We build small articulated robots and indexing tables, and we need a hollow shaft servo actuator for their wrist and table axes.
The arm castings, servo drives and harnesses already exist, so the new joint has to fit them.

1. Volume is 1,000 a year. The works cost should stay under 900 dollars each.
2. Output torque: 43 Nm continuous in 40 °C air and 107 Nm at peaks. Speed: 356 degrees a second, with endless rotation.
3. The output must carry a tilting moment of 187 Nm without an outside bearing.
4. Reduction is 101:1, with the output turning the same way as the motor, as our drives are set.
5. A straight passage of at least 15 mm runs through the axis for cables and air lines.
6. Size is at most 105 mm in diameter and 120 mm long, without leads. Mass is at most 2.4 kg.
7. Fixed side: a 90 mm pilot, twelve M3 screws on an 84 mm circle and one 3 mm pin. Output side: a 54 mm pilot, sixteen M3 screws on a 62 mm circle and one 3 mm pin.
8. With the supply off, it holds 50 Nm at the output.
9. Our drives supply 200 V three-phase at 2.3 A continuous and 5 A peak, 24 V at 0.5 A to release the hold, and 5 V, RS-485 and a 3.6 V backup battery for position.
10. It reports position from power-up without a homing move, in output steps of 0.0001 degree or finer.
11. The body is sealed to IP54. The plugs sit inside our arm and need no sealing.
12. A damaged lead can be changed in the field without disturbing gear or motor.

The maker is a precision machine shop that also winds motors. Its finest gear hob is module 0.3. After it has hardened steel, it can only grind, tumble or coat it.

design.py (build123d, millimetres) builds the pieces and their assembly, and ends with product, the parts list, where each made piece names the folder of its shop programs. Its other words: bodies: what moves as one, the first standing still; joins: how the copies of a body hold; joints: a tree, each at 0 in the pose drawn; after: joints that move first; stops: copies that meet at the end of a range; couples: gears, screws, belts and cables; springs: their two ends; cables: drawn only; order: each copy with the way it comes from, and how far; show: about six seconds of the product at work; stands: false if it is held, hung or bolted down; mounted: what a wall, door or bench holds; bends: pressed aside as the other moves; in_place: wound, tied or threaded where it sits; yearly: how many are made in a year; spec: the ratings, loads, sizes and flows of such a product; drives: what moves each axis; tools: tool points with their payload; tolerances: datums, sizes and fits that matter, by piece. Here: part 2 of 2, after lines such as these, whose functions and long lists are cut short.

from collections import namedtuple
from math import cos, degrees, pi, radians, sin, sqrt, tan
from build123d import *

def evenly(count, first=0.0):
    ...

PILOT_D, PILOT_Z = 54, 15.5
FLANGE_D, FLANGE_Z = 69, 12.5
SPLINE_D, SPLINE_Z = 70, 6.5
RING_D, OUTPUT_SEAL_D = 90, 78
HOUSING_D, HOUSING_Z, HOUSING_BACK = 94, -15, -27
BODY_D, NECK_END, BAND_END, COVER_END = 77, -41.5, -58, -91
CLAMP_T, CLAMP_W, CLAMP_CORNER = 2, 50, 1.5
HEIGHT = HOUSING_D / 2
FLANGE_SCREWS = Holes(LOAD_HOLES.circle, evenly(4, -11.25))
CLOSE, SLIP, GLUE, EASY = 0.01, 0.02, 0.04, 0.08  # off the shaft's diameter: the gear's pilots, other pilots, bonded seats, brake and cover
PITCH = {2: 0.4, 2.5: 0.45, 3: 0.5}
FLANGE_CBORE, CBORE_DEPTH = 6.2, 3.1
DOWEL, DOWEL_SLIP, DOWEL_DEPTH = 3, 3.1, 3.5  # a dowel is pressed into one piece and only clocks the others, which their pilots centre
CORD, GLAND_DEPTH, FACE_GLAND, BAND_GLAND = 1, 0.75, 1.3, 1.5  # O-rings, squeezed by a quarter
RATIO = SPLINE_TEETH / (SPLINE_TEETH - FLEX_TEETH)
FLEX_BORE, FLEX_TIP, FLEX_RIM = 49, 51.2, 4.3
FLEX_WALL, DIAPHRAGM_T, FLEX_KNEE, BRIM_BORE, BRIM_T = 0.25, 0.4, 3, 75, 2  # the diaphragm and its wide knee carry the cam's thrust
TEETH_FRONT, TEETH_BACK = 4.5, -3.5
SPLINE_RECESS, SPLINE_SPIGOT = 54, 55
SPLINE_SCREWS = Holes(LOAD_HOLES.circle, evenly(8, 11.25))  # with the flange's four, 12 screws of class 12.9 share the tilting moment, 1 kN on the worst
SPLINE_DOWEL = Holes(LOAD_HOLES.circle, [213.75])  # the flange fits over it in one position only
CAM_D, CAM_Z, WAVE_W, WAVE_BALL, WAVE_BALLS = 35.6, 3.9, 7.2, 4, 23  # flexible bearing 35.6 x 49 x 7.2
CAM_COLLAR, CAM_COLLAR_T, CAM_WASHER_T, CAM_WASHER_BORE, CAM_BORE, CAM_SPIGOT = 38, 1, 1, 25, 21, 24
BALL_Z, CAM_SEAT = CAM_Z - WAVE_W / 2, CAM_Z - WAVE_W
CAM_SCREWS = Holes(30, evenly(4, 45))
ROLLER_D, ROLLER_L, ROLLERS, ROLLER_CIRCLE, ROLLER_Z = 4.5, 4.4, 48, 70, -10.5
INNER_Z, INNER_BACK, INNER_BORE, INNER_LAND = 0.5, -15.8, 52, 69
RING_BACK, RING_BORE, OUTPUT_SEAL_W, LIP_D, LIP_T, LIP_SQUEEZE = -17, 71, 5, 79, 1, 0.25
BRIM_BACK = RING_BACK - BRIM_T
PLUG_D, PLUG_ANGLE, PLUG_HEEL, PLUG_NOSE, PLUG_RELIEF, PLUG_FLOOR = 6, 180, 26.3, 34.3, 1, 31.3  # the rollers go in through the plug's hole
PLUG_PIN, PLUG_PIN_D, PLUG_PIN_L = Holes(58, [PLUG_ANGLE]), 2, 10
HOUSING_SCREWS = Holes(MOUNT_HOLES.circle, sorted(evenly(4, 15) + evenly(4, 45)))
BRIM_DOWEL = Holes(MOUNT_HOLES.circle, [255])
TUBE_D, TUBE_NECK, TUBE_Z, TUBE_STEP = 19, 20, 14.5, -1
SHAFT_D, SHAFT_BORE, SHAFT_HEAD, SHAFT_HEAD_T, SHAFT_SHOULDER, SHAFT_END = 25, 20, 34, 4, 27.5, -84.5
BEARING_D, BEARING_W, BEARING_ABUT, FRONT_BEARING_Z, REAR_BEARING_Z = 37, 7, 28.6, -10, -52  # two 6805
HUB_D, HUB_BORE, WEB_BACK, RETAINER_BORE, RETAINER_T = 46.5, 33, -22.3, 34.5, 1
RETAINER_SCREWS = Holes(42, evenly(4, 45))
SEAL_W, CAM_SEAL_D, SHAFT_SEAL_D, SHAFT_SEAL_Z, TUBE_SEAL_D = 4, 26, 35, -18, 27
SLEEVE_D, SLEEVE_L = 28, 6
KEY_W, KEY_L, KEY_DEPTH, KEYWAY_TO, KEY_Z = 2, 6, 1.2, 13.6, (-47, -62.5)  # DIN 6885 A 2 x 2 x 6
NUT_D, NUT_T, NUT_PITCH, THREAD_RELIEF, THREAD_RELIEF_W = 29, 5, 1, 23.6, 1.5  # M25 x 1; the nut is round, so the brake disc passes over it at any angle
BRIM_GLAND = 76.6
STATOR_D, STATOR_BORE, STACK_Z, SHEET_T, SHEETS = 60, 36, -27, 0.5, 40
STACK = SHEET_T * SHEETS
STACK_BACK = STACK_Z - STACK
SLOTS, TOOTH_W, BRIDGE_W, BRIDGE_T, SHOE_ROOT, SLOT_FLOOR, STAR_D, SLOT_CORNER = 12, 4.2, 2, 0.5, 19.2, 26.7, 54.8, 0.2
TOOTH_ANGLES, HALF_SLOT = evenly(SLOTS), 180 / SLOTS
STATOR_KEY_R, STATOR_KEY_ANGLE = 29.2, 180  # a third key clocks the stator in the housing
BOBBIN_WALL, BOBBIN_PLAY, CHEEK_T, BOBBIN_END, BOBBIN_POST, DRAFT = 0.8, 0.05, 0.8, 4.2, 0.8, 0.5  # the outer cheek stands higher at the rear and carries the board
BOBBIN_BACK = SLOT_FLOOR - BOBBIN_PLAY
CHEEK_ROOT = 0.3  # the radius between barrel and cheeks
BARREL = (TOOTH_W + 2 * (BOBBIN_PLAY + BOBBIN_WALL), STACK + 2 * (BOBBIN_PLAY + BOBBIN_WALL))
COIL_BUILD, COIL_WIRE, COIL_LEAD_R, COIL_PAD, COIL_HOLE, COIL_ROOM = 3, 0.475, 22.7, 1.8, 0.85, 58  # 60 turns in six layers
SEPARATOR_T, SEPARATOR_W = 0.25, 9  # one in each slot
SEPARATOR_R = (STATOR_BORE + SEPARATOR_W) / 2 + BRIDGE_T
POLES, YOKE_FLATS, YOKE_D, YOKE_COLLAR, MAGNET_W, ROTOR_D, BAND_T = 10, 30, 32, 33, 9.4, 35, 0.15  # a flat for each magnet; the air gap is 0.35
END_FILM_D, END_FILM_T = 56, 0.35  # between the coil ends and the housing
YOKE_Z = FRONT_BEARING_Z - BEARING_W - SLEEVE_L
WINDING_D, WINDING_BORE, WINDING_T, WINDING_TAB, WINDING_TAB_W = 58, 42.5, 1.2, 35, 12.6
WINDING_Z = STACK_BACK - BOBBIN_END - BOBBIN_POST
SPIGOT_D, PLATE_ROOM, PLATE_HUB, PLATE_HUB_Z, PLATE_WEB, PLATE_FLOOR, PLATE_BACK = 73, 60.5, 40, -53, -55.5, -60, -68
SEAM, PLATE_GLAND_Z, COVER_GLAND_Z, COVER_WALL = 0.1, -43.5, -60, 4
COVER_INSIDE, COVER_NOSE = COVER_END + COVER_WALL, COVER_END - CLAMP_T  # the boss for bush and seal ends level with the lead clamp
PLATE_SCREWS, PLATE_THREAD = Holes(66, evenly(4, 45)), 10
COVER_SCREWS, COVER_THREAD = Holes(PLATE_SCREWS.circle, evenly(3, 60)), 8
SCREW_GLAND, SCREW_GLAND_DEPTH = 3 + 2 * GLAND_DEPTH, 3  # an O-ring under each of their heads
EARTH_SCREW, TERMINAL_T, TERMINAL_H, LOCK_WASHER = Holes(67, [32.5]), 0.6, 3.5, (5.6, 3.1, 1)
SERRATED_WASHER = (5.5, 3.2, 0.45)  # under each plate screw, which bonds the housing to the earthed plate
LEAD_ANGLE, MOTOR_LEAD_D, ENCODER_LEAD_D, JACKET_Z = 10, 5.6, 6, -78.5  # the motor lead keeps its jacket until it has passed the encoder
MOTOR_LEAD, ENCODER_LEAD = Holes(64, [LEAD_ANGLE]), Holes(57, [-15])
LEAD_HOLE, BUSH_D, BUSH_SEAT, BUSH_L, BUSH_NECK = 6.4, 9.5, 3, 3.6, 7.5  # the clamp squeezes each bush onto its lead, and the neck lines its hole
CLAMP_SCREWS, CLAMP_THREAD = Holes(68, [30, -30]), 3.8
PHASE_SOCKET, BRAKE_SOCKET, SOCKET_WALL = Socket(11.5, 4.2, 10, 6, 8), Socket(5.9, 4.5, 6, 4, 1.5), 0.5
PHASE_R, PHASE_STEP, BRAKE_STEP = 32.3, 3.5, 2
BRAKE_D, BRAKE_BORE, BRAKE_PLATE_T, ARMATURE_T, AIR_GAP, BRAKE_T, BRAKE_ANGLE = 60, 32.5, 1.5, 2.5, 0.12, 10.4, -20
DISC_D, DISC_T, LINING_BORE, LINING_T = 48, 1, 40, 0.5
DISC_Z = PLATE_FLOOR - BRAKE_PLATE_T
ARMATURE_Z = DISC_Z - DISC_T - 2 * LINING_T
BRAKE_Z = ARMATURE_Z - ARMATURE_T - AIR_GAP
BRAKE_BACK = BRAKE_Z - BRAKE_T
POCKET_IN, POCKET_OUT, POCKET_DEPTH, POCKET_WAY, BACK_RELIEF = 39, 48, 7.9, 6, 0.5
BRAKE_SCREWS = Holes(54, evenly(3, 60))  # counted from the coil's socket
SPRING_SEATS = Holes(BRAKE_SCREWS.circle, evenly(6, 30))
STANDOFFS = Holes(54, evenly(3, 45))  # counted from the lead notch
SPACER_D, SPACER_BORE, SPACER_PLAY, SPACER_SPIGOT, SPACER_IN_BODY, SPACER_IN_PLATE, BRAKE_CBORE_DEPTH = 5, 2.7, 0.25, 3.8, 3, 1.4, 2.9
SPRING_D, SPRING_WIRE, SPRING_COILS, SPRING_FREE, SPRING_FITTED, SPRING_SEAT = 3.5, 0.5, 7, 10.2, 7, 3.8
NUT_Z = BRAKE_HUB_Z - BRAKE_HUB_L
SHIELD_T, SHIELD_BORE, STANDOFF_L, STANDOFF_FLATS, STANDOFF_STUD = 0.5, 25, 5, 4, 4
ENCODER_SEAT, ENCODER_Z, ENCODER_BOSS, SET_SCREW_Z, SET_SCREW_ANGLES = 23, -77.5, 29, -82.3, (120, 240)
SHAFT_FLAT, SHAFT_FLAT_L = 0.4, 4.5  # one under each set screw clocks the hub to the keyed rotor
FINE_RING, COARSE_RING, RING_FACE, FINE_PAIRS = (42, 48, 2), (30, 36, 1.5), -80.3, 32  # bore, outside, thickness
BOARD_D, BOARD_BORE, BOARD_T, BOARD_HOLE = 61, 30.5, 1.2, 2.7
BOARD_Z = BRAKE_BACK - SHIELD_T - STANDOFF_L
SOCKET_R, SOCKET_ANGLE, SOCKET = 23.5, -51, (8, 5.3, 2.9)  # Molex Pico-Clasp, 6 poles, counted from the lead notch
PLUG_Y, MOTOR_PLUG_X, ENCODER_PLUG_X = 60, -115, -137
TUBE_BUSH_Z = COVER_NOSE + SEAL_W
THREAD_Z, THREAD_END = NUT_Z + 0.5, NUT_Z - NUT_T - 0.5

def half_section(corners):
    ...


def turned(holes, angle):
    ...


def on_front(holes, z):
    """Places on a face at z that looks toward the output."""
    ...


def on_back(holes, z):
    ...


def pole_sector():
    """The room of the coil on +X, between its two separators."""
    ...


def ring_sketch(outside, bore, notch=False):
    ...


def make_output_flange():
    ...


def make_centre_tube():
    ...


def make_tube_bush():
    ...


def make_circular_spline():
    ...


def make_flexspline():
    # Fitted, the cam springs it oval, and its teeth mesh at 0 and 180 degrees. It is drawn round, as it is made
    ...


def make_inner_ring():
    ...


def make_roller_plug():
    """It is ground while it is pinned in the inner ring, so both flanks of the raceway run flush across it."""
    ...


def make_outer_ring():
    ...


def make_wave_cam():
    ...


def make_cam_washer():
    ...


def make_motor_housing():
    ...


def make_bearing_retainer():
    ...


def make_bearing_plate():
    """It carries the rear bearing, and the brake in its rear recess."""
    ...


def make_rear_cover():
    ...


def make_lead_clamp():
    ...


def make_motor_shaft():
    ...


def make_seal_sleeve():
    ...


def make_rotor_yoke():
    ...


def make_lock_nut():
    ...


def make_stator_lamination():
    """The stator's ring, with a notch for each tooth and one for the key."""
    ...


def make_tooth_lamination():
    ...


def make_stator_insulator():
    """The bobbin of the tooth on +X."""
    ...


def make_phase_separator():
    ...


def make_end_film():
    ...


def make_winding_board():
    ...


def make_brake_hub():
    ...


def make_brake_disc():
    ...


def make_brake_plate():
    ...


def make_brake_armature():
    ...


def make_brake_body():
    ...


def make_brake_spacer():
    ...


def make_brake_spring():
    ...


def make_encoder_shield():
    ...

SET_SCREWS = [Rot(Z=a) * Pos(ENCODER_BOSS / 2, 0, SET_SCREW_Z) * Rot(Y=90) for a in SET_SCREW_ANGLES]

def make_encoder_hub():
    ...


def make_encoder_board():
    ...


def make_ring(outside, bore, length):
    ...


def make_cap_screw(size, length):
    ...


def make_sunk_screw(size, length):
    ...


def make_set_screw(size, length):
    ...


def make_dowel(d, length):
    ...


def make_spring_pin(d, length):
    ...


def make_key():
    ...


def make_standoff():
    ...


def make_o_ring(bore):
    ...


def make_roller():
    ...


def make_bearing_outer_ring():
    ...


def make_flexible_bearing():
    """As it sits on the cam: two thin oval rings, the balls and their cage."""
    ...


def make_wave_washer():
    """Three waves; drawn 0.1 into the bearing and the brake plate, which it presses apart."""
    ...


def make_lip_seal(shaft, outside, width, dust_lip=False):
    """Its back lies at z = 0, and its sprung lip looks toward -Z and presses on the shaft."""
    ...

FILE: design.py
def make_inner_lip():
    """The brim squeezes its rim by a fifth, which seals the joint between brim and outer ring."""
    rim = [(LIP_D, LIP_T), (LIP_D, -LIP_SQUEEZE), (BRIM_BORE + 1, -LIP_SQUEEZE), (BRIM_BORE + 1, 0.3)]
    lip = [(INNER_LAND - 1, 0.3), (INNER_LAND - 3, LIP_T), (INNER_LAND - 2.5, LIP_T + 0.3), (INNER_LAND - 0.6, 0.7), (RING_BORE, 0.7), (RING_BORE + 1, LIP_T)]
    with BuildPart() as part:
        revolve(half_section(rim + lip), Axis.Z)
    return part.part


def make_lead_bush(lead):
    with BuildPart() as part:
        extrude(ring_sketch(BUSH_D, lead), BUSH_L)
        extrude(ring_sketch(BUSH_NECK, lead), BUSH_SEAT + CLAMP_T)
    return part.part


def make_magnet():
    with BuildPart() as part:
        with BuildSketch():
            Circle(ROTOR_D / 2)
            with Locations((YOKE_FLATS / 2, 0)):
                Rectangle(ROTOR_D, MAGNET_W, align=(Align.MIN, Align.CENTER), mode=Mode.INTERSECT)
        extrude(amount=STACK)
    return part.part


def make_stator_coil():
    """The winding on the bobbin on +X, and its end with the solder that fills its hole in the winding board."""
    with BuildPart() as part:
        with BuildSketch(Plane.YZ.offset(SHOE_ROOT + CHEEK_T)):
            RectangleRounded(BARREL[0] + 2 * COIL_BUILD, BARREL[1] + 2 * COIL_BUILD, BOBBIN_WALL + COIL_BUILD)
            RectangleRounded(*BARREL, BOBBIN_WALL, mode=Mode.SUBTRACT)
        extrude(amount=BOBBIN_BACK - SHOE_ROOT - 2 * CHEEK_T)
        fillet([edge for face in part.faces().filter_by(Axis.X) for edge in face.inner_wires().edges()], CHEEK_ROOT)
        extrude(pole_sector(), STACK, both=True, mode=Mode.INTERSECT)
        with Locations((COIL_LEAD_R, 0, -STACK / 2 - BOBBIN_END - BOBBIN_POST)):
            Cylinder(COIL_WIRE / 2, COIL_BUILD, align=(Align.CENTER, Align.CENTER, Align.MIN))
            Cone(COIL_PAD / 2, COIL_WIRE / 4, COIL_WIRE, align=(Align.CENTER, Align.CENTER, Align.MIN))
            Cylinder(COIL_HOLE / 2, WINDING_T, align=(Align.CENTER, Align.CENTER, Align.MAX))
    return part.part


def keyed_outline(z, wide, thick):
    """A connector's section; two cut corners let the plug in one way only."""
    with BuildSketch(Plane.XY.offset(z)) as sketch:
        Rectangle(thick, wide)
        chamfer(sketch.vertices().group_by(Axis.X)[-1], thick / 4)
    return sketch.sketch


def make_socket(size):
    with BuildPart() as part:
        extrude(keyed_outline(0, size.wide, size.thick), size.long)
        extrude(keyed_outline(size.long, size.wide - 2 * SOCKET_WALL, size.thick - 2 * SOCKET_WALL), -size.mouth, mode=Mode.SUBTRACT)
    return part.part


def make_plug(size):
    """It holds by friction: 0.04 wider than the socket's mouth."""
    with BuildPart() as part:
        extrude(keyed_outline(size.long - size.mouth, size.wide - 2 * SOCKET_WALL + 0.04, size.thick - 2 * SOCKET_WALL), size.mouth + size.grip)
    return part.part


def make_earth_terminal():
    """A ring tongue whose crimp barrel is bent upright."""
    with BuildPart() as part:
        with BuildSketch():
            Circle(2.75)
            Rectangle(3, 6, align=(Align.CENTER, Align.MIN))
        extrude(amount=TERMINAL_T)
        with Locations((0, 4.5)):
            Cylinder(1.4, TERMINAL_H, align=(Align.CENTER, Align.CENTER, Align.MIN))
        Hole(1.6)
    return part.part


def make_encoder_socket():
    with BuildPart() as part:
        Box(*SOCKET, align=(Align.CENTER, Align.CENTER, Align.MIN))
        with Locations((0, -1, 0.5)):
            Box(SOCKET[0] - 1, SOCKET[1], SOCKET[2] - 0.9, align=(Align.CENTER, Align.CENTER, Align.MIN), mode=Mode.SUBTRACT)
    return part.part


def make_board_plug():
    """It holds by friction: 0.04 wider than the socket's mouth."""
    with BuildPart() as part:
        with Locations((0, -1, 0.5)):
            Box(SOCKET[0] - 1 + 0.04, SOCKET[1], SOCKET[2] - 0.9, align=(Align.CENTER, Align.CENTER, Align.MIN))
        with Locations((0, -SOCKET[1] / 2, 0.1)):
            Box(SOCKET[0], 1.5, SOCKET[2] - 0.1, align=(Align.CENTER, Align.MAX, Align.MIN))
    return part.part


def make_lead_plug(columns, rows, pitch):
    """A block with one sleeve for each contact, keyed by a rib and held by a latch on top. It stands on z = 0 and mates toward +Y."""
    wide, high, body, sleeve = columns * pitch + 1, rows * pitch + 1, 14, 10
    with BuildPart() as part:
        Box(wide, body, high, align=(Align.CENTER, Align.MIN, Align.MIN))
        chamfer(part.edges().filter_by(Axis.Y), 0.8)
        with BuildSketch(Plane.XZ.offset(-body)):
            with Locations((0, high / 2)):
                with GridLocations(pitch, pitch, columns, rows):
                    Circle(0.44 * pitch)
                    Circle(0.25 * pitch, mode=Mode.SUBTRACT)
        extrude(amount=-sleeve)
        with Locations((0, body / 2, high)):
            Box(4, body, 1.5, align=(Align.CENTER, Align.MIN, Align.MIN))
        with Locations((wide / 2, 0, high / 2)):
            Box(1, body, 1.5, align=(Align.MIN, Align.MIN, Align.CENTER))
    return part.part


# ---------------------------------------------------------------- assembly
AXIS = Location((0, 0, HEIGHT), (0, 90, 0))
ROLLER_ANGLES = evenly(ROLLERS, PLUG_ANGLE)
MOTOR_PLUG, ENCODER_PLUG = (3, 2, 6.35), (3, 3, 4.14)  # columns, rows, pitch


def at(z, angle=0.0):
    return AXIS * Pos(Z=z) * Rot(Z=angle)


def facing_back(z, angle=0.0):
    return at(z, angle) * Rot(X=180)


def copies(piece, places):
    return [AXIS * place * piece for place in places]


SOCKET_PLACE = at(BOARD_Z - BOARD_T, LEAD_ANGLE + SOCKET_ANGLE) * Pos(SOCKET_R, 0) * Rot(X=180)
PHASE_PLACE = at(WINDING_Z - WINDING_T, LEAD_ANGLE) * Pos(PHASE_R, 0) * Rot(X=180)
BRAKE_PLACE = at(BRAKE_Z - POCKET_DEPTH + BRAKE_SOCKET.thick / 2, BRAKE_ANGLE) * Pos(POCKET_OUT / 2 - 0.1, 0) * Rot(Y=90) * Rot(Z=180)
TERMINAL_PLACE = AXIS * on_back(EARTH_SCREW, PLATE_BACK)[0]

if __name__ == "__main__":
    sheets, poles = [Pos(Z=STACK_Z - SHEET_T * (k + 1)) for k in range(SHEETS)], [Pos(Z=STACK_Z - STACK / 2) * Rot(Z=a) for a in TOOTH_ANGLES]
    key_places = [*[Pos(SHAFT_D / 2 - KEY_DEPTH, 0, z) for z in KEY_Z], Rot(Z=STATOR_KEY_ANGLE) * Pos(STATOR_KEY_R, 0, STACK_BACK + KEY_L / 2)]
    bearing_inner, bearing_outer = make_ring(28.8, SHAFT_D, BEARING_W), make_bearing_outer_ring()
    bearing_places = [Pos(Z=z - BEARING_W) for z in (FRONT_BEARING_Z, REAR_BEARING_Z)]
    brake_screws, standoffs = turned(BRAKE_SCREWS, BRAKE_ANGLE), turned(STANDOFFS, LEAD_ANGLE)
    assembly = Compound(children=[
        AXIS * make_motor_housing(),  # Motor housing-1
        AXIS * make_outer_ring(),  # Outer ring-1
        AXIS * make_inner_ring(),  # Inner ring-1
        *copies(make_roller(), [Rot(Z=a) * Pos(ROLLER_CIRCLE / 2, 0, ROLLER_Z) * Rot(Y=45 if k % 2 else -45) for k, a in enumerate(ROLLER_ANGLES)]),  # Roller
        at(0, PLUG_ANGLE) * make_roller_plug(),  # Roller plug-1
        *copies(make_spring_pin(PLUG_PIN_D, PLUG_PIN_L), on_front(PLUG_PIN, INNER_BACK)),  # Plug pin
        AXIS * make_lip_seal(SPLINE_D, OUTPUT_SEAL_D, OUTPUT_SEAL_W, dust_lip=True),  # Output seal-1
        at(RING_BACK) * make_inner_lip(),  # Inner lip-1
        AXIS * make_circular_spline(),  # Circular spline-1
        at(INNER_Z - GLAND_DEPTH / 2) * make_o_ring(SPLINE_SPIGOT),  # Spline O-ring-1
        *copies(make_cap_screw(3, 8), on_front(SPLINE_SCREWS, SPLINE_Z - CBORE_DEPTH)),  # Spline screw
        *copies(make_dowel(DOWEL, 12), on_front(SPLINE_DOWEL, INNER_Z - 3)),  # Spline dowel
        AXIS * make_flexspline(),  # Flexspline-1
        *copies(make_dowel(DOWEL, 8), on_front(BRIM_DOWEL, BRIM_BACK - 3)),  # Brim dowel
        at(BRIM_BACK - GLAND_DEPTH / 2) * make_o_ring(77),  # Brim O-ring-1
        *copies(make_cap_screw(3, 12), on_back(HOUSING_SCREWS, HOUSING_BACK + CBORE_DEPTH)),  # Housing screw
        AXIS * make_output_flange(),  # Output flange-1
        AXIS * make_centre_tube(),  # Centre tube-1
        at(TEETH_FRONT + GLAND_DEPTH / 2) * make_o_ring(SPLINE_RECESS - 2 * CORD),  # Flange O-ring-1
        *copies(make_cap_screw(3, 14), on_front(FLANGE_SCREWS, FLANGE_Z - CBORE_DEPTH)),  # Flange screw
        AXIS * make_wave_cam(),  # Wave cam-1
        at(CAM_SEAT) * make_flexible_bearing(),  # Flexible bearing-1
        facing_back(CAM_Z - SEAL_W) * make_lip_seal(TUBE_NECK, CAM_SEAL_D, SEAL_W),  # Cam seal-1
        at(CAM_Z) * make_cam_washer(),  # Cam washer-1
        *copies(make_cap_screw(2, 12), on_front(CAM_SCREWS, CAM_Z + CAM_WASHER_T)),  # Cam screw
        AXIS * make_motor_shaft(),  # Motor shaft-1
        *copies(bearing_inner, bearing_places),  # Bearing inner ring
        *copies(bearing_outer, bearing_places),  # Bearing outer ring
        at(FRONT_BEARING_Z) * make_bearing_retainer(),  # Bearing retainer-1
        *copies(make_cap_screw(2, 5), on_front(RETAINER_SCREWS, FRONT_BEARING_Z + RETAINER_T)),  # Retainer screw
        facing_back(SHAFT_SEAL_Z - SEAL_W) * make_lip_seal(SLEEVE_D, SHAFT_SEAL_D, SEAL_W),  # Shaft seal-1
        at(YOKE_Z) * make_seal_sleeve(),  # Seal sleeve-1
        *copies(make_key(), key_places),  # Key
        AXIS * make_rotor_yoke(),  # Rotor yoke-1
        *copies(make_magnet(), [Pos(Z=STACK_BACK) * Rot(Z=a) for a in evenly(POLES)]),  # Rotor magnet
        at(STACK_BACK) * make_ring(ROTOR_D + 2 * BAND_T, ROTOR_D, STACK),  # Rotor band-1
        *copies(make_stator_lamination(), sheets),  # Stator lamination
        *copies(make_tooth_lamination(), sheets),  # Tooth lamination
        *copies(make_stator_insulator(), poles),  # Stator insulator
        *copies(make_stator_coil(), poles),  # Stator coil
        *copies(make_phase_separator(), [pole * Rot(Z=HALF_SLOT) * Pos(SEPARATOR_R, SEPARATOR_T / 2) * Rot(X=90) * Rot(Z=90) for pole in poles]),  # Phase separator
        at(WEB_BACK - END_FILM_T) * make_end_film(),  # End film-1
        at(WINDING_Z - WINDING_T, LEAD_ANGLE) * make_winding_board(),  # Winding board-1
        PHASE_PLACE * make_socket(PHASE_SOCKET),  # Phase socket-1
        PHASE_PLACE * make_plug(PHASE_SOCKET),  # Phase plug-1
        AXIS * make_bearing_plate(),  # Bearing plate-1
        *copies(make_o_ring(SPIGOT_D - 2 * CORD), [Pos(Z=z - BAND_GLAND / 2) for z in (PLATE_GLAND_Z, COVER_GLAND_Z)]),  # Body O-ring
        *copies(make_ring(*SERRATED_WASHER), on_back(PLATE_SCREWS, PLATE_BACK)),  # Plate washer
        *copies(make_cap_screw(3, 30), on_back(PLATE_SCREWS, PLATE_BACK - SERRATED_WASHER[2])),  # Plate screw
        at(PLATE_FLOOR - 0.1) * make_wave_washer(),  # Wave washer-1
        AXIS * make_brake_hub(),  # Brake hub-1
        at(NUT_Z - NUT_T) * make_lock_nut(),  # Lock nut-1
        at(DISC_Z, BRAKE_ANGLE) * make_brake_plate(),  # Brake plate-1
        at(ARMATURE_Z + LINING_T) * make_brake_disc(),  # Brake disc-1
        *copies(make_ring(DISC_D, LINING_BORE, LINING_T), [Pos(Z=DISC_Z - LINING_T), Pos(Z=ARMATURE_Z)]),  # Brake lining
        at(ARMATURE_Z - ARMATURE_T, BRAKE_ANGLE) * make_brake_armature(),  # Brake armature-1
        *copies(make_brake_spacer(), on_front(brake_screws, BRAKE_Z)),  # Brake spacer
        *copies(make_brake_spring(), on_back(turned(SPRING_SEATS, BRAKE_ANGLE), ARMATURE_Z - ARMATURE_T)),  # Brake spring
        at(0, BRAKE_ANGLE) * make_brake_body(),  # Brake body-1
        at(BRAKE_Z - POCKET_DEPTH) * make_ring(POCKET_OUT - 0.2, POCKET_IN + 0.2, POCKET_DEPTH - 0.3),  # Brake coil-1

        BRAKE_PLACE * make_socket(BRAKE_SOCKET),  # Brake socket-1
        BRAKE_PLACE * make_plug(BRAKE_SOCKET),  # Brake plug-1
        *copies(make_cap_screw(2.5, 18), on_back(brake_screws, BRAKE_BACK + BRAKE_CBORE_DEPTH)),  # Brake screw
        at(BRAKE_BACK - SHIELD_T, LEAD_ANGLE) * make_encoder_shield(),  # Encoder shield-1
        *copies(make_standoff(), on_back(standoffs, BRAKE_BACK - SHIELD_T)),  # Standoff
        AXIS * make_encoder_hub(),  # Encoder hub-1
        at(RING_FACE) * make_ring(FINE_RING[1], FINE_RING[0], FINE_RING[2]),  # Fine encoder ring-1
        at(RING_FACE) * make_ring(COARSE_RING[1], COARSE_RING[0], COARSE_RING[2]),  # Coarse encoder ring-1
        *copies(make_set_screw(2.5, 3), [place * Pos(Z=-SHAFT_FLAT) for place in SET_SCREWS]),  # Set screw
        at(BOARD_Z - BOARD_T, LEAD_ANGLE) * make_encoder_board(),  # Encoder board-1
        *copies(make_cap_screw(2.5, 4), on_back(standoffs, BOARD_Z - BOARD_T)),  # Board screw
        SOCKET_PLACE * make_encoder_socket(),  # Encoder socket-1
        SOCKET_PLACE * make_board_plug(),  # Board plug-1
        TERMINAL_PLACE * make_earth_terminal(),  # Earth terminal-1
        TERMINAL_PLACE * Pos(Z=TERMINAL_T) * make_ring(*LOCK_WASHER),  # Earth washer-1
        *copies(make_cap_screw(3, 8), on_back(EARTH_SCREW, PLATE_BACK - TERMINAL_T - LOCK_WASHER[2])),  # Earth screw
        AXIS * make_rear_cover(),  # Rear cover-1
        at(TUBE_BUSH_Z) * make_tube_bush(),  # Tube bush-1
        facing_back(COVER_NOSE) * make_lip_seal(TUBE_D, TUBE_SEAL_D, SEAL_W),  # Tube seal-1
        *copies(make_o_ring(3), on_back(COVER_SCREWS, COVER_END + SCREW_GLAND_DEPTH - CORD / 2)),  # Screw O-ring
        *copies(make_sunk_screw(3, 30), on_back(COVER_SCREWS, COVER_END)),  # Cover screw
        *copies(make_lead_bush(MOTOR_LEAD_D), on_back(MOTOR_LEAD, COVER_END + BUSH_SEAT)),  # Motor lead bush
        *copies(make_lead_bush(ENCODER_LEAD_D), on_back(ENCODER_LEAD, COVER_END + BUSH_SEAT)),  # Encoder lead bush
        at(COVER_NOSE) * make_lead_clamp(),  # Lead clamp-1
        *copies(make_sunk_screw(2.5, 5), on_back(CLAMP_SCREWS, COVER_NOSE)),  # Clamp screw
        Pos(MOTOR_PLUG_X, PLUG_Y) * make_lead_plug(*MOTOR_PLUG),  # Motor plug-1
        Pos(ENCODER_PLUG_X, PLUG_Y) * make_lead_plug(*ENCODER_PLUG),  # Encoder plug-1
    ])

# ---------------------------------------------------------------- product
FRONT, BACK, DOWN, AWAY = [1, 0, 0], [-1, 0, 0], [0, 0, -1], [0, 1, 0]
CENTRE, THROUGH_THE_BORE = [0, 0, HEIGHT], [[0, 0, -16], [-15, 0, 0]]


def names(piece, count):
    return [f"{piece}-{k + 1}" for k in range(count)]


def spot(radius, angle, z, aside=0.0):
    """A point in the actuator, moved aside along the tangent."""
    return list((at(z, angle) * Pos(radius, aside)).position)


def outward(angle):
    return [0, sin(radians(angle)), -cos(radians(angle))]


def made(folder, material, finish, **more):
    return {"folder": folder, "material": material, "finish": finish, **more}


def bought(name, material, finish, grams, **more):
    return {"bought": name, "material": material, "finish": finish, "grams": grams, **more}


def screw(name):
    return {"bought": name, "finish": "blackened steel"}


def seal(name, grams, rubber="NBR"):
    return bought(f"{name}, {rubber}", f"rubber {rubber}", "black rubber", grams)


def thread(male, d, pitch, start, end):
    return {"male": male, "d": d, "pitch": pitch, "from": [0, 0, start], "to": [0, 0, end]}


def put(what, way, travel):
    return {"put": [what] if isinstance(what, str) else what, "from": way, "travel": travel}


def group(name, first, *steps):
    return {"group": name, "steps": [{"put": [first]}, *steps]}


def feed_roller(k):
    """From the bore through the plug's hole, then round the raceway to its place."""
    way = (PLUG_ANGLE - ROLLER_ANGLES[k] + 180) % 360 - 180
    return {"put": [f"Roller-{k + 1}"], "path": THROUGH_THE_BORE, **({"turn": {"at": CENTRE, "axis": FRONT, "angle": way}} if k else {})}


def cable(d, finish, *points):
    return {"d": d, "finish": finish, "through": [["frame", list(point), list(way)] for point, way in points]}


def lead(d, place, start, plug_x, plug):
    radius, angle, high = place.circle / 2, place.angles[0], (plug[1] * plug[2] + 1) / 2
    return cable(d, "black rubber", (spot(radius, angle, start), BACK), (spot(radius, angle, COVER_NOSE - 1), BACK),
                 ([plug_x, PLUG_Y - 12, high], AWAY), ([plug_x, PLUG_Y, high], AWAY))


def motor_core(d, finish, out, aside, *start):
    """From its terminal to its place in the motor lead's jacket."""
    return cable(d, finish, *start, (spot(MOTOR_LEAD.circle / 2 + out, LEAD_ANGLE, JACKET_Z, aside), BACK))


def plug_back(place, size, aside):
    return (place * Pos(0, aside, size.long + size.grip)).position


def phase_wire(finish, k):
    return motor_core(1.5, finish, 0.2 if k else 1.3, 1.4 * k, (plug_back(PHASE_PLACE, PHASE_SOCKET, -k * PHASE_STEP), BACK))


def brake_wire(k):
    start, midway = plug_back(BRAKE_PLACE, BRAKE_SOCKET, k * BRAKE_STEP / 2), (BRAKE_ANGLE + LEAD_ANGLE) / 2
    return motor_core(0.9, "blue plastic", -1.3 + 0.2 * k, -0.8 - 0.5 * k, (start, outward(BRAKE_ANGLE)), (spot(PHASE_R + 1.5 + k / 2, midway, BRAKE_BACK + 3), outward(midway + 90)))


def encoder_core(k, finish):
    mouth = (SOCKET_PLACE * Pos(k - 2.5, -SOCKET[1] / 2 - 1.5, 1.2)).position
    return cable(0.6, finish, (mouth, outward(LEAD_ANGLE + SOCKET_ANGLE + 90)), (spot(ENCODER_LEAD.circle / 2 + 0.6 * (k - 3.5), *ENCODER_LEAD.angles, COVER_INSIDE), BACK))


RINGS, STARS = names("Stator lamination", SHEETS), names("Tooth lamination", SHEETS)
BOBBINS, COILS, SEPARATORS = (names(piece, SLOTS) for piece in ("Stator insulator", "Stator coil", "Phase separator"))
MAGNETS, SPRINGS, SPACERS, LININGS = names("Rotor magnet", POLES), names("Brake spring", 6), names("Brake spacer", 3), names("Brake lining", 2)
ALUMINIUM, FREE_CUTTING, BEARING_STEEL = "aluminium 6061-T6", "free-cutting steel 11SMnPb30", "bearing steel 100Cr6"
BRIM_PILOT = [(RING_D - CLOSE) / 2, 0, RING_BACK - BRIM_T / 2]

product = {
    "name": "Hollow-shaft servo actuator, size 20, 101:1",
    "yearly": 1000,
    "pieces": {
        "Output flange": made("output_flange", "steel C45", "nickel"),
        "Centre tube": made("centre_tube", "stainless steel 304", "stainless steel"),
        "Tube bush": made("tube_bush", "acetal (POM)", "white plastic"),
        "Circular spline": made("circular_spline", "ductile iron", "blackened steel"),
        # The flexspline's tube is bought hardened and tempered (+QT, about 30 HRC, 900 MPa at least), so no quench follows the thin wall and the teeth.
        "Flexspline": made("flexspline", "alloy steel 42CrMo4", "steel", flexible=True),
        "Inner ring": made("inner_ring", BEARING_STEEL, "blackened steel"),
        "Roller plug": made("roller_plug", BEARING_STEEL, "steel"),
        "Outer ring": made("outer_ring", BEARING_STEEL, "blackened steel"),
        "Wave cam": made("wave_cam", "steel C45", "steel"),
        "Cam washer": made("cam_washer", "stainless steel 304", "stainless steel"),
        "Motor housing": made("motor_housing", ALUMINIUM, "#999b9e paint"),
        "Bearing retainer": made("bearing_retainer", "stainless steel 304", "stainless steel"),
        "Bearing plate": made("bearing_plate", ALUMINIUM, "aluminium"),
        "Rear cover": made("rear_cover", ALUMINIUM, "#b9b9b9 paint"),
        "Lead clamp": made("lead_clamp", "aluminium 5052-H32", "#b9b9b9 paint"),
        "Motor shaft": made("motor_shaft", "alloy steel 42CrMo4", "steel", threads=[thread(True, SHAFT_D, NUT_PITCH, THREAD_Z - THREAD_RELIEF_W, THREAD_END)]),
        "Seal sleeve": made("seal_sleeve", BEARING_STEEL, "steel"),
        "Rotor yoke": made("rotor_yoke", "mild steel S235", "steel"),
        "Lock nut": made("lock_nut", FREE_CUTTING, "blackened steel", threads=[thread(False, SHAFT_D, NUT_PITCH, 0, NUT_T)]),
        "Stator lamination": made("stator_lamination", "electrical steel M400-50A", "steel"),
        "Tooth lamination": made("tooth_lamination", "electrical steel M400-50A", "steel"),
        "Stator insulator": made("stator_insulator", "PA6-GF30 V0", "white plastic"),
        "Phase separator": made("phase_separator", "PET", "white plastic"),
        "End film": made("end_film", "PET", "white plastic"),
        "Winding board": made("winding_board", "FR4", "green plastic"),
        "Brake hub": made("brake_hub", "steel C45", "blackened steel"),
        "Brake disc": made("brake_disc", "stainless steel 304", "stainless steel"),
        "Brake plate": made("brake_plate", "mild steel S235", "steel"),
        "Brake armature": made("brake_armature", "mild steel S235", "steel"),
        "Brake body": made("brake_body", "mild steel S235", "zinc steel"),
        "Brake spacer": made("brake_spacer", "stainless steel 303", "stainless steel"),
        "Brake spring": made("brake_spring", "spring steel", "steel"),
        "Encoder shield": made("encoder_shield", "galvanised steel DX51D", "zinc steel"),
        "Encoder hub": made("encoder_hub", "stainless steel 303", "stainless steel"),  # not magnetic, so it leads none of the brake's field to the sensors
        "Encoder board": made("encoder_board", "FR4", "green plastic"),
        "Roller": bought("bearing roller 4.5 x 4.4, 60 HRC, crowned, graded for preload", BEARING_STEEL, "steel", 0.54),
        "Flexible bearing": bought("flexible ball bearing 35.6 x 49 x 7.2, 23 balls", BEARING_STEEL, "steel", 30),
        "Bearing inner ring": {"bought": "BEARING 6805", "grams": 8},  # 6805-2RZ, with balls and seals counted to the outer ring
        "Bearing outer ring": {"bought": "BEARING 6805", "grams": 14},
        "Wave washer": bought("wave spring washer 33 x 36.6 x 0.5, 3 waves, free height 2.1, 40 N as fitted", "spring steel", "blackened steel", 0.8, flexible=True),
        "Rotor magnet": bought("NdFeB N42SH loaf magnet 9.4 x 2.5 x 20, R17.5", "NdFeB", "nickel", 3.2),
        "Rotor band": bought("glass-fibre banding tape in epoxy, 0.15 thick", "glass fibre", "#c9b36a plastic", 0.6),
        "Stator coil": bought("motor coil, 60 turns of 0.475 enamelled copper wire, 200 V 2 A", "copper", "copper", 6),  # only the wire is bought: it is wound on the bobbin here
        "Brake coil": bought("potted brake coil 24 V 0.37 A, 700 turns of 0.18 enamelled copper wire", "copper", "copper", 23),
        "Brake lining": bought("moulded brake lining 40 x 48 x 0.5, dry friction 0.4 on steel", "friction lining", "brown plastic", 0.5),
        "Fine encoder ring": bought("bonded ring magnet 42 x 48 x 2, 32 pole pairs", "bonded ferrite", "dark grey plastic", 3),
        "Coarse encoder ring": bought("bonded ring magnet 30 x 36 x 1.5, Br 0.6 T, magnetised diametrally", "bonded NdFeB", "dark grey plastic", 2.8),
        "Output seal": seal("radial shaft seal 70 x 78 x 5 with dust lip", 6),
        "Inner lip": seal("face lip seal 66 x 79 x 1.25", 1),  # no catalogue part: a seal maker moulds it to this drawing
        "Cam seal": seal("radial shaft seal 20 x 26 x 4", 1.5, "FKM"),
        "Shaft seal": seal("radial shaft seal 28 x 35 x 4", 2.5, "FKM"),
        "Tube seal": seal("radial shaft seal 19 x 27 x 4", 2),
        "Motor lead bush": seal("stepped cable sealing bush 5.6 x 9.5", 0.2),
        "Encoder lead bush": seal("stepped cable sealing bush 6 x 9.5", 0.2),
        "Flange O-ring": {"bought": "ORING 52x1"},
        "Spline O-ring": {"bought": "ORING 55x1"},
        "Brim O-ring": {"bought": "ORING 77x1"},
        "Body O-ring": {"bought": "ORING 71x1"},
        "Screw O-ring": {"bought": "ORING 3x1"},
        "Flange screw": screw("ISO4762 M3x14 12.9"),
        "Spline screw": screw("ISO4762 M3x8 12.9"),
        "Housing screw": screw("ISO4762 M3x12 12.9"),
        "Plate screw": {"bought": "ISO4762 M3x30"},
        "Plate washer": bought("serrated safety washer M3, 3.2 x 5.5 x 0.45", "spring steel", "zinc steel", 0.05),
        "Earth screw": {"bought": "ISO4762 M3x8"},
        "Earth washer": bought("spring lock washer DIN 7980 M3, 3.1 x 5.6 x 1", "spring steel", "zinc steel", 0.1),
        "Cam screw": screw("ISO4762 M2x12"),
        "Retainer screw": screw("ISO4762 M2x5"),
        "Brake screw": screw("ISO4762 M2.5x18"),
        "Board screw": {"bought": "ISO4762 M2.5x4"},
        "Set screw": screw("ISO4026 M2.5x3"),
        "Cover screw": {"bought": "ISO10642 M3x30"},
        "Clamp screw": {"bought": "ISO10642 M2.5x5"},
        "Spline dowel": {"bought": "ISO2338 3x12"},
        "Brim dowel": {"bought": "ISO2338 3x8"},
        "Plug pin": bought("coiled spring pin ISO 8748 2 x 10", "spring steel", "blackened steel", 0.2),
        "Key": bought("parallel key DIN 6885 A 2 x 2 x 6", "steel C45", "steel", 0.2),
        "Standoff": bought("hexagon standoff M2.5 x 5, 4 across flats, male and female", "brass C360", "brass", 0.6,
                           threads=[thread(True, 2.5, PITCH[2.5], 0, -STANDOFF_STUD), thread(False, 2.5, PITCH[2.5], STANDOFF_L, STANDOFF_L - STANDOFF_STUD)]),
        "Earth terminal": bought("ring terminal M3 for AWG20, bent upright", "copper", "tin", 0.3),
        "Phase socket": bought("keyed board socket, 3 poles at 3.5, 250 V 5 A", "PA6", "white plastic", 0.6),
        "Phase plug": bought("keyed plug, 3 poles at 3.5, 250 V 5 A: U, V, W", "PA6", "white plastic", 0.7),
        "Brake socket": bought("keyed socket, 2 poles at 2, 100 V 2 A", "PA6", "white plastic", 0.2),
        "Brake plug": bought("keyed plug, 2 poles at 2, 100 V 2 A", "PA6", "white plastic", 0.1),
        "Encoder socket": bought("socket Molex Pico-Clasp 202396-0607, 6 poles, 1 A, 105 C", "PA6", "white plastic", 0.2),
        "Board plug": bought("plug Molex Pico-Clasp 501330-0600, 6 poles, keyed, 105 C", "PBT-GF30", "white plastic", 0.1),
        "Motor plug": bought("keyed plug, 6 poles at 6.35, 600 V 12 A: U, V, W, earth, brake", "PA6", "white plastic", 6),
        "Encoder plug": bought("keyed plug, 9 poles at 4.14: 5 V, data, battery, screen", "PA6", "white plastic", 3),
    },
    "bodies": {
        "frame": ["Motor housing-1", "Outer ring-1"],
        "output": ["Output flange-1", "Centre tube-1", "Circular spline-1", "Inner ring-1", "Roller plug-1", "Plug pin-1", "Spline dowel-1",
                   "Spline O-ring-1", "Flange O-ring-1", *names("Spline screw", 8), *names("Flange screw", 4)],
        "rotor": ["Motor shaft-1", "Wave cam-1", "Flexible bearing-1", "Cam seal-1", "Cam washer-1", *names("Cam screw", 4), *names("Bearing inner ring", 2),
                  "Seal sleeve-1", *names("Key", 2), "Rotor yoke-1", *MAGNETS, "Rotor band-1", "Brake hub-1", "Brake disc-1", *LININGS, "Lock nut-1",
                  "Encoder hub-1", "Fine encoder ring-1", "Coarse encoder ring-1", *names("Set screw", 2)],
        "armature": ["Brake armature-1"],
    },
    "joins": [
        ["Centre tube-1", "Output flange-1", "press"],
        ["Tube bush-1", "Rear cover-1", "press"],
        ["Spline dowel-1", "Circular spline-1", "press"],
        ["Brim dowel-1", "Motor housing-1", "press"],
        ["Plug pin-1", "Inner ring-1", "press"],
        ["Output seal-1", "Outer ring-1", "press"],
        ["Cam seal-1", "Wave cam-1", "press"],
        ["Shaft seal-1", "Motor housing-1", "press"],
        ["Tube seal-1", "Rear cover-1", "press"],
        *[[magnet, other, "glue"] for magnet in MAGNETS for other in ("Rotor yoke-1", "Rotor band-1")],
        *[[a, b, "glue"] for stack in (RINGS, STARS) for a, b in zip(stack, stack[1:])],
        *[[star, ring, "press"] for star, ring in zip(STARS, RINGS)],
        *[[ring, "Motor housing-1", "press"] for ring in RINGS[:-1]],  # shrunk in; the last sheet lies in the bore's lead-in
        *[[film, bobbin, "glue"] for film, bobbin in zip(SEPARATORS, BOBBINS)],  # by the varnish in which the wound stator is dipped
        *[[bobbin, "Winding board-1", "glue"] for bobbin in BOBBINS],
        *[[coil, "Winding board-1", "solder"] for coil in COILS],
        ["Phase socket-1", "Winding board-1", "solder"],
        ["Phase plug-1", "Phase socket-1", "press"],
        ["End film-1", "Motor housing-1", "glue"],
        *[[lining, "Brake disc-1", "glue"] for lining in LININGS],
        *[[spacer, other, "press"] for spacer in SPACERS for other in ("Brake body-1", "Brake plate-1")],
        ["Brake coil-1", "Brake body-1", "glue"],
        ["Brake socket-1", "Brake body-1", "glue"],  # potted in with the coil
        ["Brake socket-1", "Brake coil-1", "solder"],
        ["Brake plug-1", "Brake socket-1", "press"],
        ["Fine encoder ring-1", "Encoder hub-1", "glue"],
        ["Coarse encoder ring-1", "Encoder hub-1", "glue"],
        ["Encoder socket-1", "Encoder board-1", "solder"],
        ["Board plug-1", "Encoder socket-1", "press"],
    ],
    "joints": [
        {"name": "output", "type": "hinge", "on": "frame", "moves": "output", "at": spot(0, 0, ROLLER_Z), "axis": FRONT, "after": {"brake": AIR_GAP}},
        {"name": "motor", "type": "hinge", "on": "frame", "moves": "rotor", "at": spot(0, 0, STACK_Z), "axis": FRONT},
        {"name": "brake", "type": "slide", "on": "frame", "moves": "armature", "at": spot(0, 0, ARMATURE_Z), "axis": BACK, "range": [0, AIR_GAP]},
    ],
    "stops": [
        {"joint": "brake", "at": 0, "between": ["Brake armature-1", "Brake lining-2"]},
        {"joint": "brake", "at": AIR_GAP, "between": ["Brake armature-1", "Brake body-1"]},
    ],
    # Each turn of the cam rolls the fixed flexspline's 200 teeth once round the circular spline's 202, which moves on by two teeth the same way.
    # The bearing reaches the circular spline only through the flexspline, whose teeth do the meshing
    "couples": [{"follows": "motor", "drive": "output", "ratio": RATIO, "between": ["Flexible bearing-1", "Circular spline-1"]}],
    "bends": [["Flexspline-1", "Flexible bearing-1"], ["Flexspline-1", "Circular spline-1"]],  # the second pair is the mesh: sprung oval, their teeth pass each other
    "springs": [{"copy": spring, "from": ["armature", spot(SPRING_SEATS.circle / 2, a + BRAKE_ANGLE, ARMATURE_Z - ARMATURE_T)],
                 "to": ["frame", spot(SPRING_SEATS.circle / 2, a + BRAKE_ANGLE, ARMATURE_Z - ARMATURE_T - SPRING_FITTED)]}
                for spring, a in zip(SPRINGS, SPRING_SEATS.angles)],
    "drives": [{"joint": "output", "by": ["Stator coil-1", "Rotor magnet-1"], "rated": 43, "peak": 107, "speed": 356, "brake": True}],
    "tools": [{"on": "Output flange-1", "at": spot(0, 0, PILOT_Z), "payload_kg": 10}],  # it is rated in torque, not in kg: 43 Nm is 10 kg on a user's arm of 0.44 m
    # Supply, all from the external servo drive, which closes the loops and holds the fuses, the overload trip and the stop circuit:
    #   motor    3 x 200 V, 2.0 A continuous, 4.5 A peak: motor plug, motor lead (AWG20), phase plug and socket, winding board, 12 coils in star
    #   earth    green core of the motor lead, ring terminal, a screw and lock washer of its own on the bearing plate, whose skin conducts;
    #            from there by bare joint faces and screws to the housing with the stator, the gear and the cover
    #   brake    24 V DC, 0.37 A from the drive's brake output: two blue cores of the motor lead, brake plug and socket, brake coil
    #   encoder  5 V, 0.1 A, RS-485 at 2.5 Mbit/s and a 3.6 V battery for the turn counter: encoder plug, encoder lead, board plug, encoder board
    #   stop     the drive slows the motor, takes its torque off and cuts the 24 V, and the springs close the brake
    "cables": [
        lead(MOTOR_LEAD_D, MOTOR_LEAD, JACKET_Z, MOTOR_PLUG_X, MOTOR_PLUG),
        lead(ENCODER_LEAD_D, ENCODER_LEAD, COVER_INSIDE, ENCODER_PLUG_X, ENCODER_PLUG),
        phase_wire("black plastic", -1), phase_wire("red plastic", 0), phase_wire("white plastic", 1),
        motor_core(1.5, "green plastic", -1.2, 0.9, ((TERMINAL_PLACE * Pos(0, 4.5, TERMINAL_H)).position, BACK)),
        brake_wire(-1), brake_wire(1),
        *[encoder_core(k, f"{colour} plastic") for k, colour in enumerate(("red", "black", "yellow", "blue", "orange", "grey"))],
    ],
    # The lock nut and all screws but the earth's and the plate's go in with thread locker, and gear and rollers with grease; neither is drawn
    "order": [
        {"put": ["Motor housing-1"]},
        put("Shaft seal-1", BACK, 35),
        put("End film-1", BACK, 35),
        put(["Bearing outer ring-1", "Bearing inner ring-1"], FRONT, 15),
        put("Bearing retainer-1", FRONT, 10),
        put(names("Retainer screw", 4), FRONT, 10),
        put("Motor shaft-1", FRONT, 90),
        put("Seal sleeve-1", BACK, 75),
        {"put": ["Key-1"], "path": [[0, 0, -3], [-45, 0, 0]]},
        put("Key-3", BACK, 45),
        *[group(f"pole {k + 1}", bobbin, {"put": [coil], "in_place": "wound"}) for k, (bobbin, coil) in enumerate(zip(BOBBINS, COILS))],
        group("stator ring", RINGS[0], *[put(sheet, BACK, 5) for sheet in RINGS[1:]]),
        group("stator", STARS[0], *[put(sheet, BACK, 5) for sheet in STARS[1:]], *[put(f"@pole {k + 1}", outward(a), 15) for k, a in enumerate(TOOTH_ANGLES)],
              put("@stator ring", BACK, 30), put(SEPARATORS, BACK, 35), put("Winding board-1", BACK, 10), put("Phase socket-1", BACK, 15)),
        put("@stator", BACK, 70),  # along its key, into the housing warmed to 120 C
        group("magnet rotor", "Rotor yoke-1", put(MAGNETS, BACK, 30), {"put": ["Rotor band-1"], "in_place": "wound"}),
        put("@magnet rotor", BACK, 70),
        put(["Bearing outer ring-2", "Bearing inner ring-2"], BACK, 40),
        {"put": ["Key-2"], "path": [[0, 0, -3], [-30, 0, 0]]},
        put("Body O-ring-1", BACK, 50),
        put("Bearing plate-1", BACK, 50),
        put(names("Plate washer", 4), BACK, 25),
        put(names("Plate screw", 4), BACK, 50),
        put("Wave washer-1", BACK, 30),
        put("Brake hub-1", BACK, 30),
        put("Lock nut-1", BACK, 25),
        group("lined disc", "Brake disc-1", put(LININGS[0], FRONT, 5), put(LININGS[1], BACK, 5)),
        group("brake", "Brake body-1", put("Brake coil-1", FRONT, 10), put("Brake socket-1", FRONT, 10), put(SPACERS, FRONT, 10), put(SPRINGS, FRONT, 10),
              put("Brake armature-1", FRONT, 10), put("@lined disc", FRONT, 10), put("Brake plate-1", FRONT, 10)),
        put("@brake", BACK, 30),  # closed, gauged and tested, with its disc centred; the shaft is turned until the hub enters
        put(names("Brake screw", 3), BACK, 35),
        put("Brim dowel-1", FRONT, 35),
        put("Brim O-ring-1", FRONT, 30),
        put("Flexspline-1", FRONT, 30),  # the housing's pilot centres first its brim and then the outer ring
        group("output bearing", "Outer ring-1", put("Inner ring-1", FRONT, 20),
              *[feed_roller(k) for k in sorted(range(ROLLERS), key=lambda k: -min(k, ROLLERS - k))],
              {"put": ["Roller plug-1"], "path": THROUGH_THE_BORE}, put("Plug pin-1", BACK, 15), put("Output seal-1", FRONT, 10), put("Inner lip-1", BACK, 5)),
        put("@output bearing", FRONT, 35),
        put(names("Housing screw", 8), BACK, 70),
        group("wave generator", "Wave cam-1", put("Cam seal-1", FRONT, 10), put("Flexible bearing-1", FRONT, 12)),
        put("@wave generator", FRONT, 15),  # through the open end of the flexspline, which it makes oval
        put("Cam washer-1", FRONT, 10),
        put(names("Cam screw", 4), FRONT, 20),
        put("Spline O-ring-1", FRONT, 10),
        group("spline", "Circular spline-1", put("Spline dowel-1", FRONT, 15)),
        put("@spline", FRONT, 15),  # over the oval flexspline, meshing on both sides, while the shaft is turned slowly
        put(names("Spline screw", 8), FRONT, 15),
        put("Flange O-ring-1", FRONT, 10),
        group("output shaft", "Output flange-1", put("Centre tube-1", BACK, 15)),
        put("@output shaft", FRONT, 110),
        put(names("Flange screw", 4), FRONT, 25),
        put("Encoder shield-1", BACK, 20),
        put(names("Standoff", 3), BACK, 25),
        group("encoder rotor", "Encoder hub-1", put(["Fine encoder ring-1", "Coarse encoder ring-1"], BACK, 10)),
        put("@encoder rotor", BACK, 20),
        *[put(name, outward(a), 25) for name, a in zip(names("Set screw", 2), SET_SCREW_ANGLES)],
        group("encoder circuit", "Encoder board-1", put("Encoder socket-1", BACK, 5)),
        put("@encoder circuit", BACK, 15),
        put(names("Board screw", 3), BACK, 15),
        put("Body O-ring-2", BACK, 35),
        # Both leads come threaded through clamp, bushes and cover, and are plugged in before the cover slides up along them.
        put("Phase plug-1", BACK, 35),
        put("Brake plug-1", outward(BRAKE_ANGLE), 20),
        put("Board plug-1", outward(LEAD_ANGLE + SOCKET_ANGLE + 90), 25),
        put("Earth terminal-1", BACK, 25),
        put("Earth washer-1", BACK, 25),
        put("Earth screw-1", BACK, 30),
        group("cover", "Rear cover-1", put("Tube bush-1", BACK, 10)),
        put("@cover", BACK, 40),
        put(names("Screw O-ring", 3), BACK, 10),
        put(names("Cover screw", 3), BACK, 35),
        put("Tube seal-1", BACK, 10),
        put(["Motor lead bush-1", "Encoder lead bush-1"], BACK, 10),
        put("Lead clamp-1", BACK, 10),
        put(names("Clamp screw", 2), BACK, 10),
        put(["Motor plug-1", "Encoder plug-1"], AWAY, 20),
    ],
    "show": [
        {"move": {"brake": AIR_GAP}, "seconds": 0.3},
        {"move": {"output": 90}, "seconds": 0.8},
        {"move": {"output": 360}, "seconds": 1.8},
        {"move": {"output": -45}, "seconds": 2.2},
        {"move": {"output": 0}, "seconds": 0.6},
        {"move": {"brake": 0}, "seconds": 0.3},
    ],
    # The flexspline's pilot and bore are fine-turned in one chucking, and gauged before the jaws let go.
    "tolerances": {"Flexspline": {"general": "ISO 2768-mK", "datums": [[BRIM_GLAND / 2, 0, BRIM_BACK], BRIM_PILOT],
                                  "features": [{"at": BRIM_PILOT, "size": "h6", "ra": 0.8}, {"at": [FLEX_BORE / 2, 0, BALL_Z], "size": "H6", "ra": 0.8}]}},
    "stands": False,
    "mounted": ["Outer ring-1"],
    "spec": {
        "grams": 2100,
        "volts": 200,
        "ip": 54,
        "mates": [["Output flange-1", "PCD 62"], ["Outer ring-1", "PCD 84"]],
        "loads": [{"joint": "output", "newton_metres": 107},
                  {"on": "Output flange-1", "newtons": 425, "way": DOWN, "at": spot(0, 0, ROLLER_Z + 440)}],  # the tilting moment of 187 Nm
    },
}
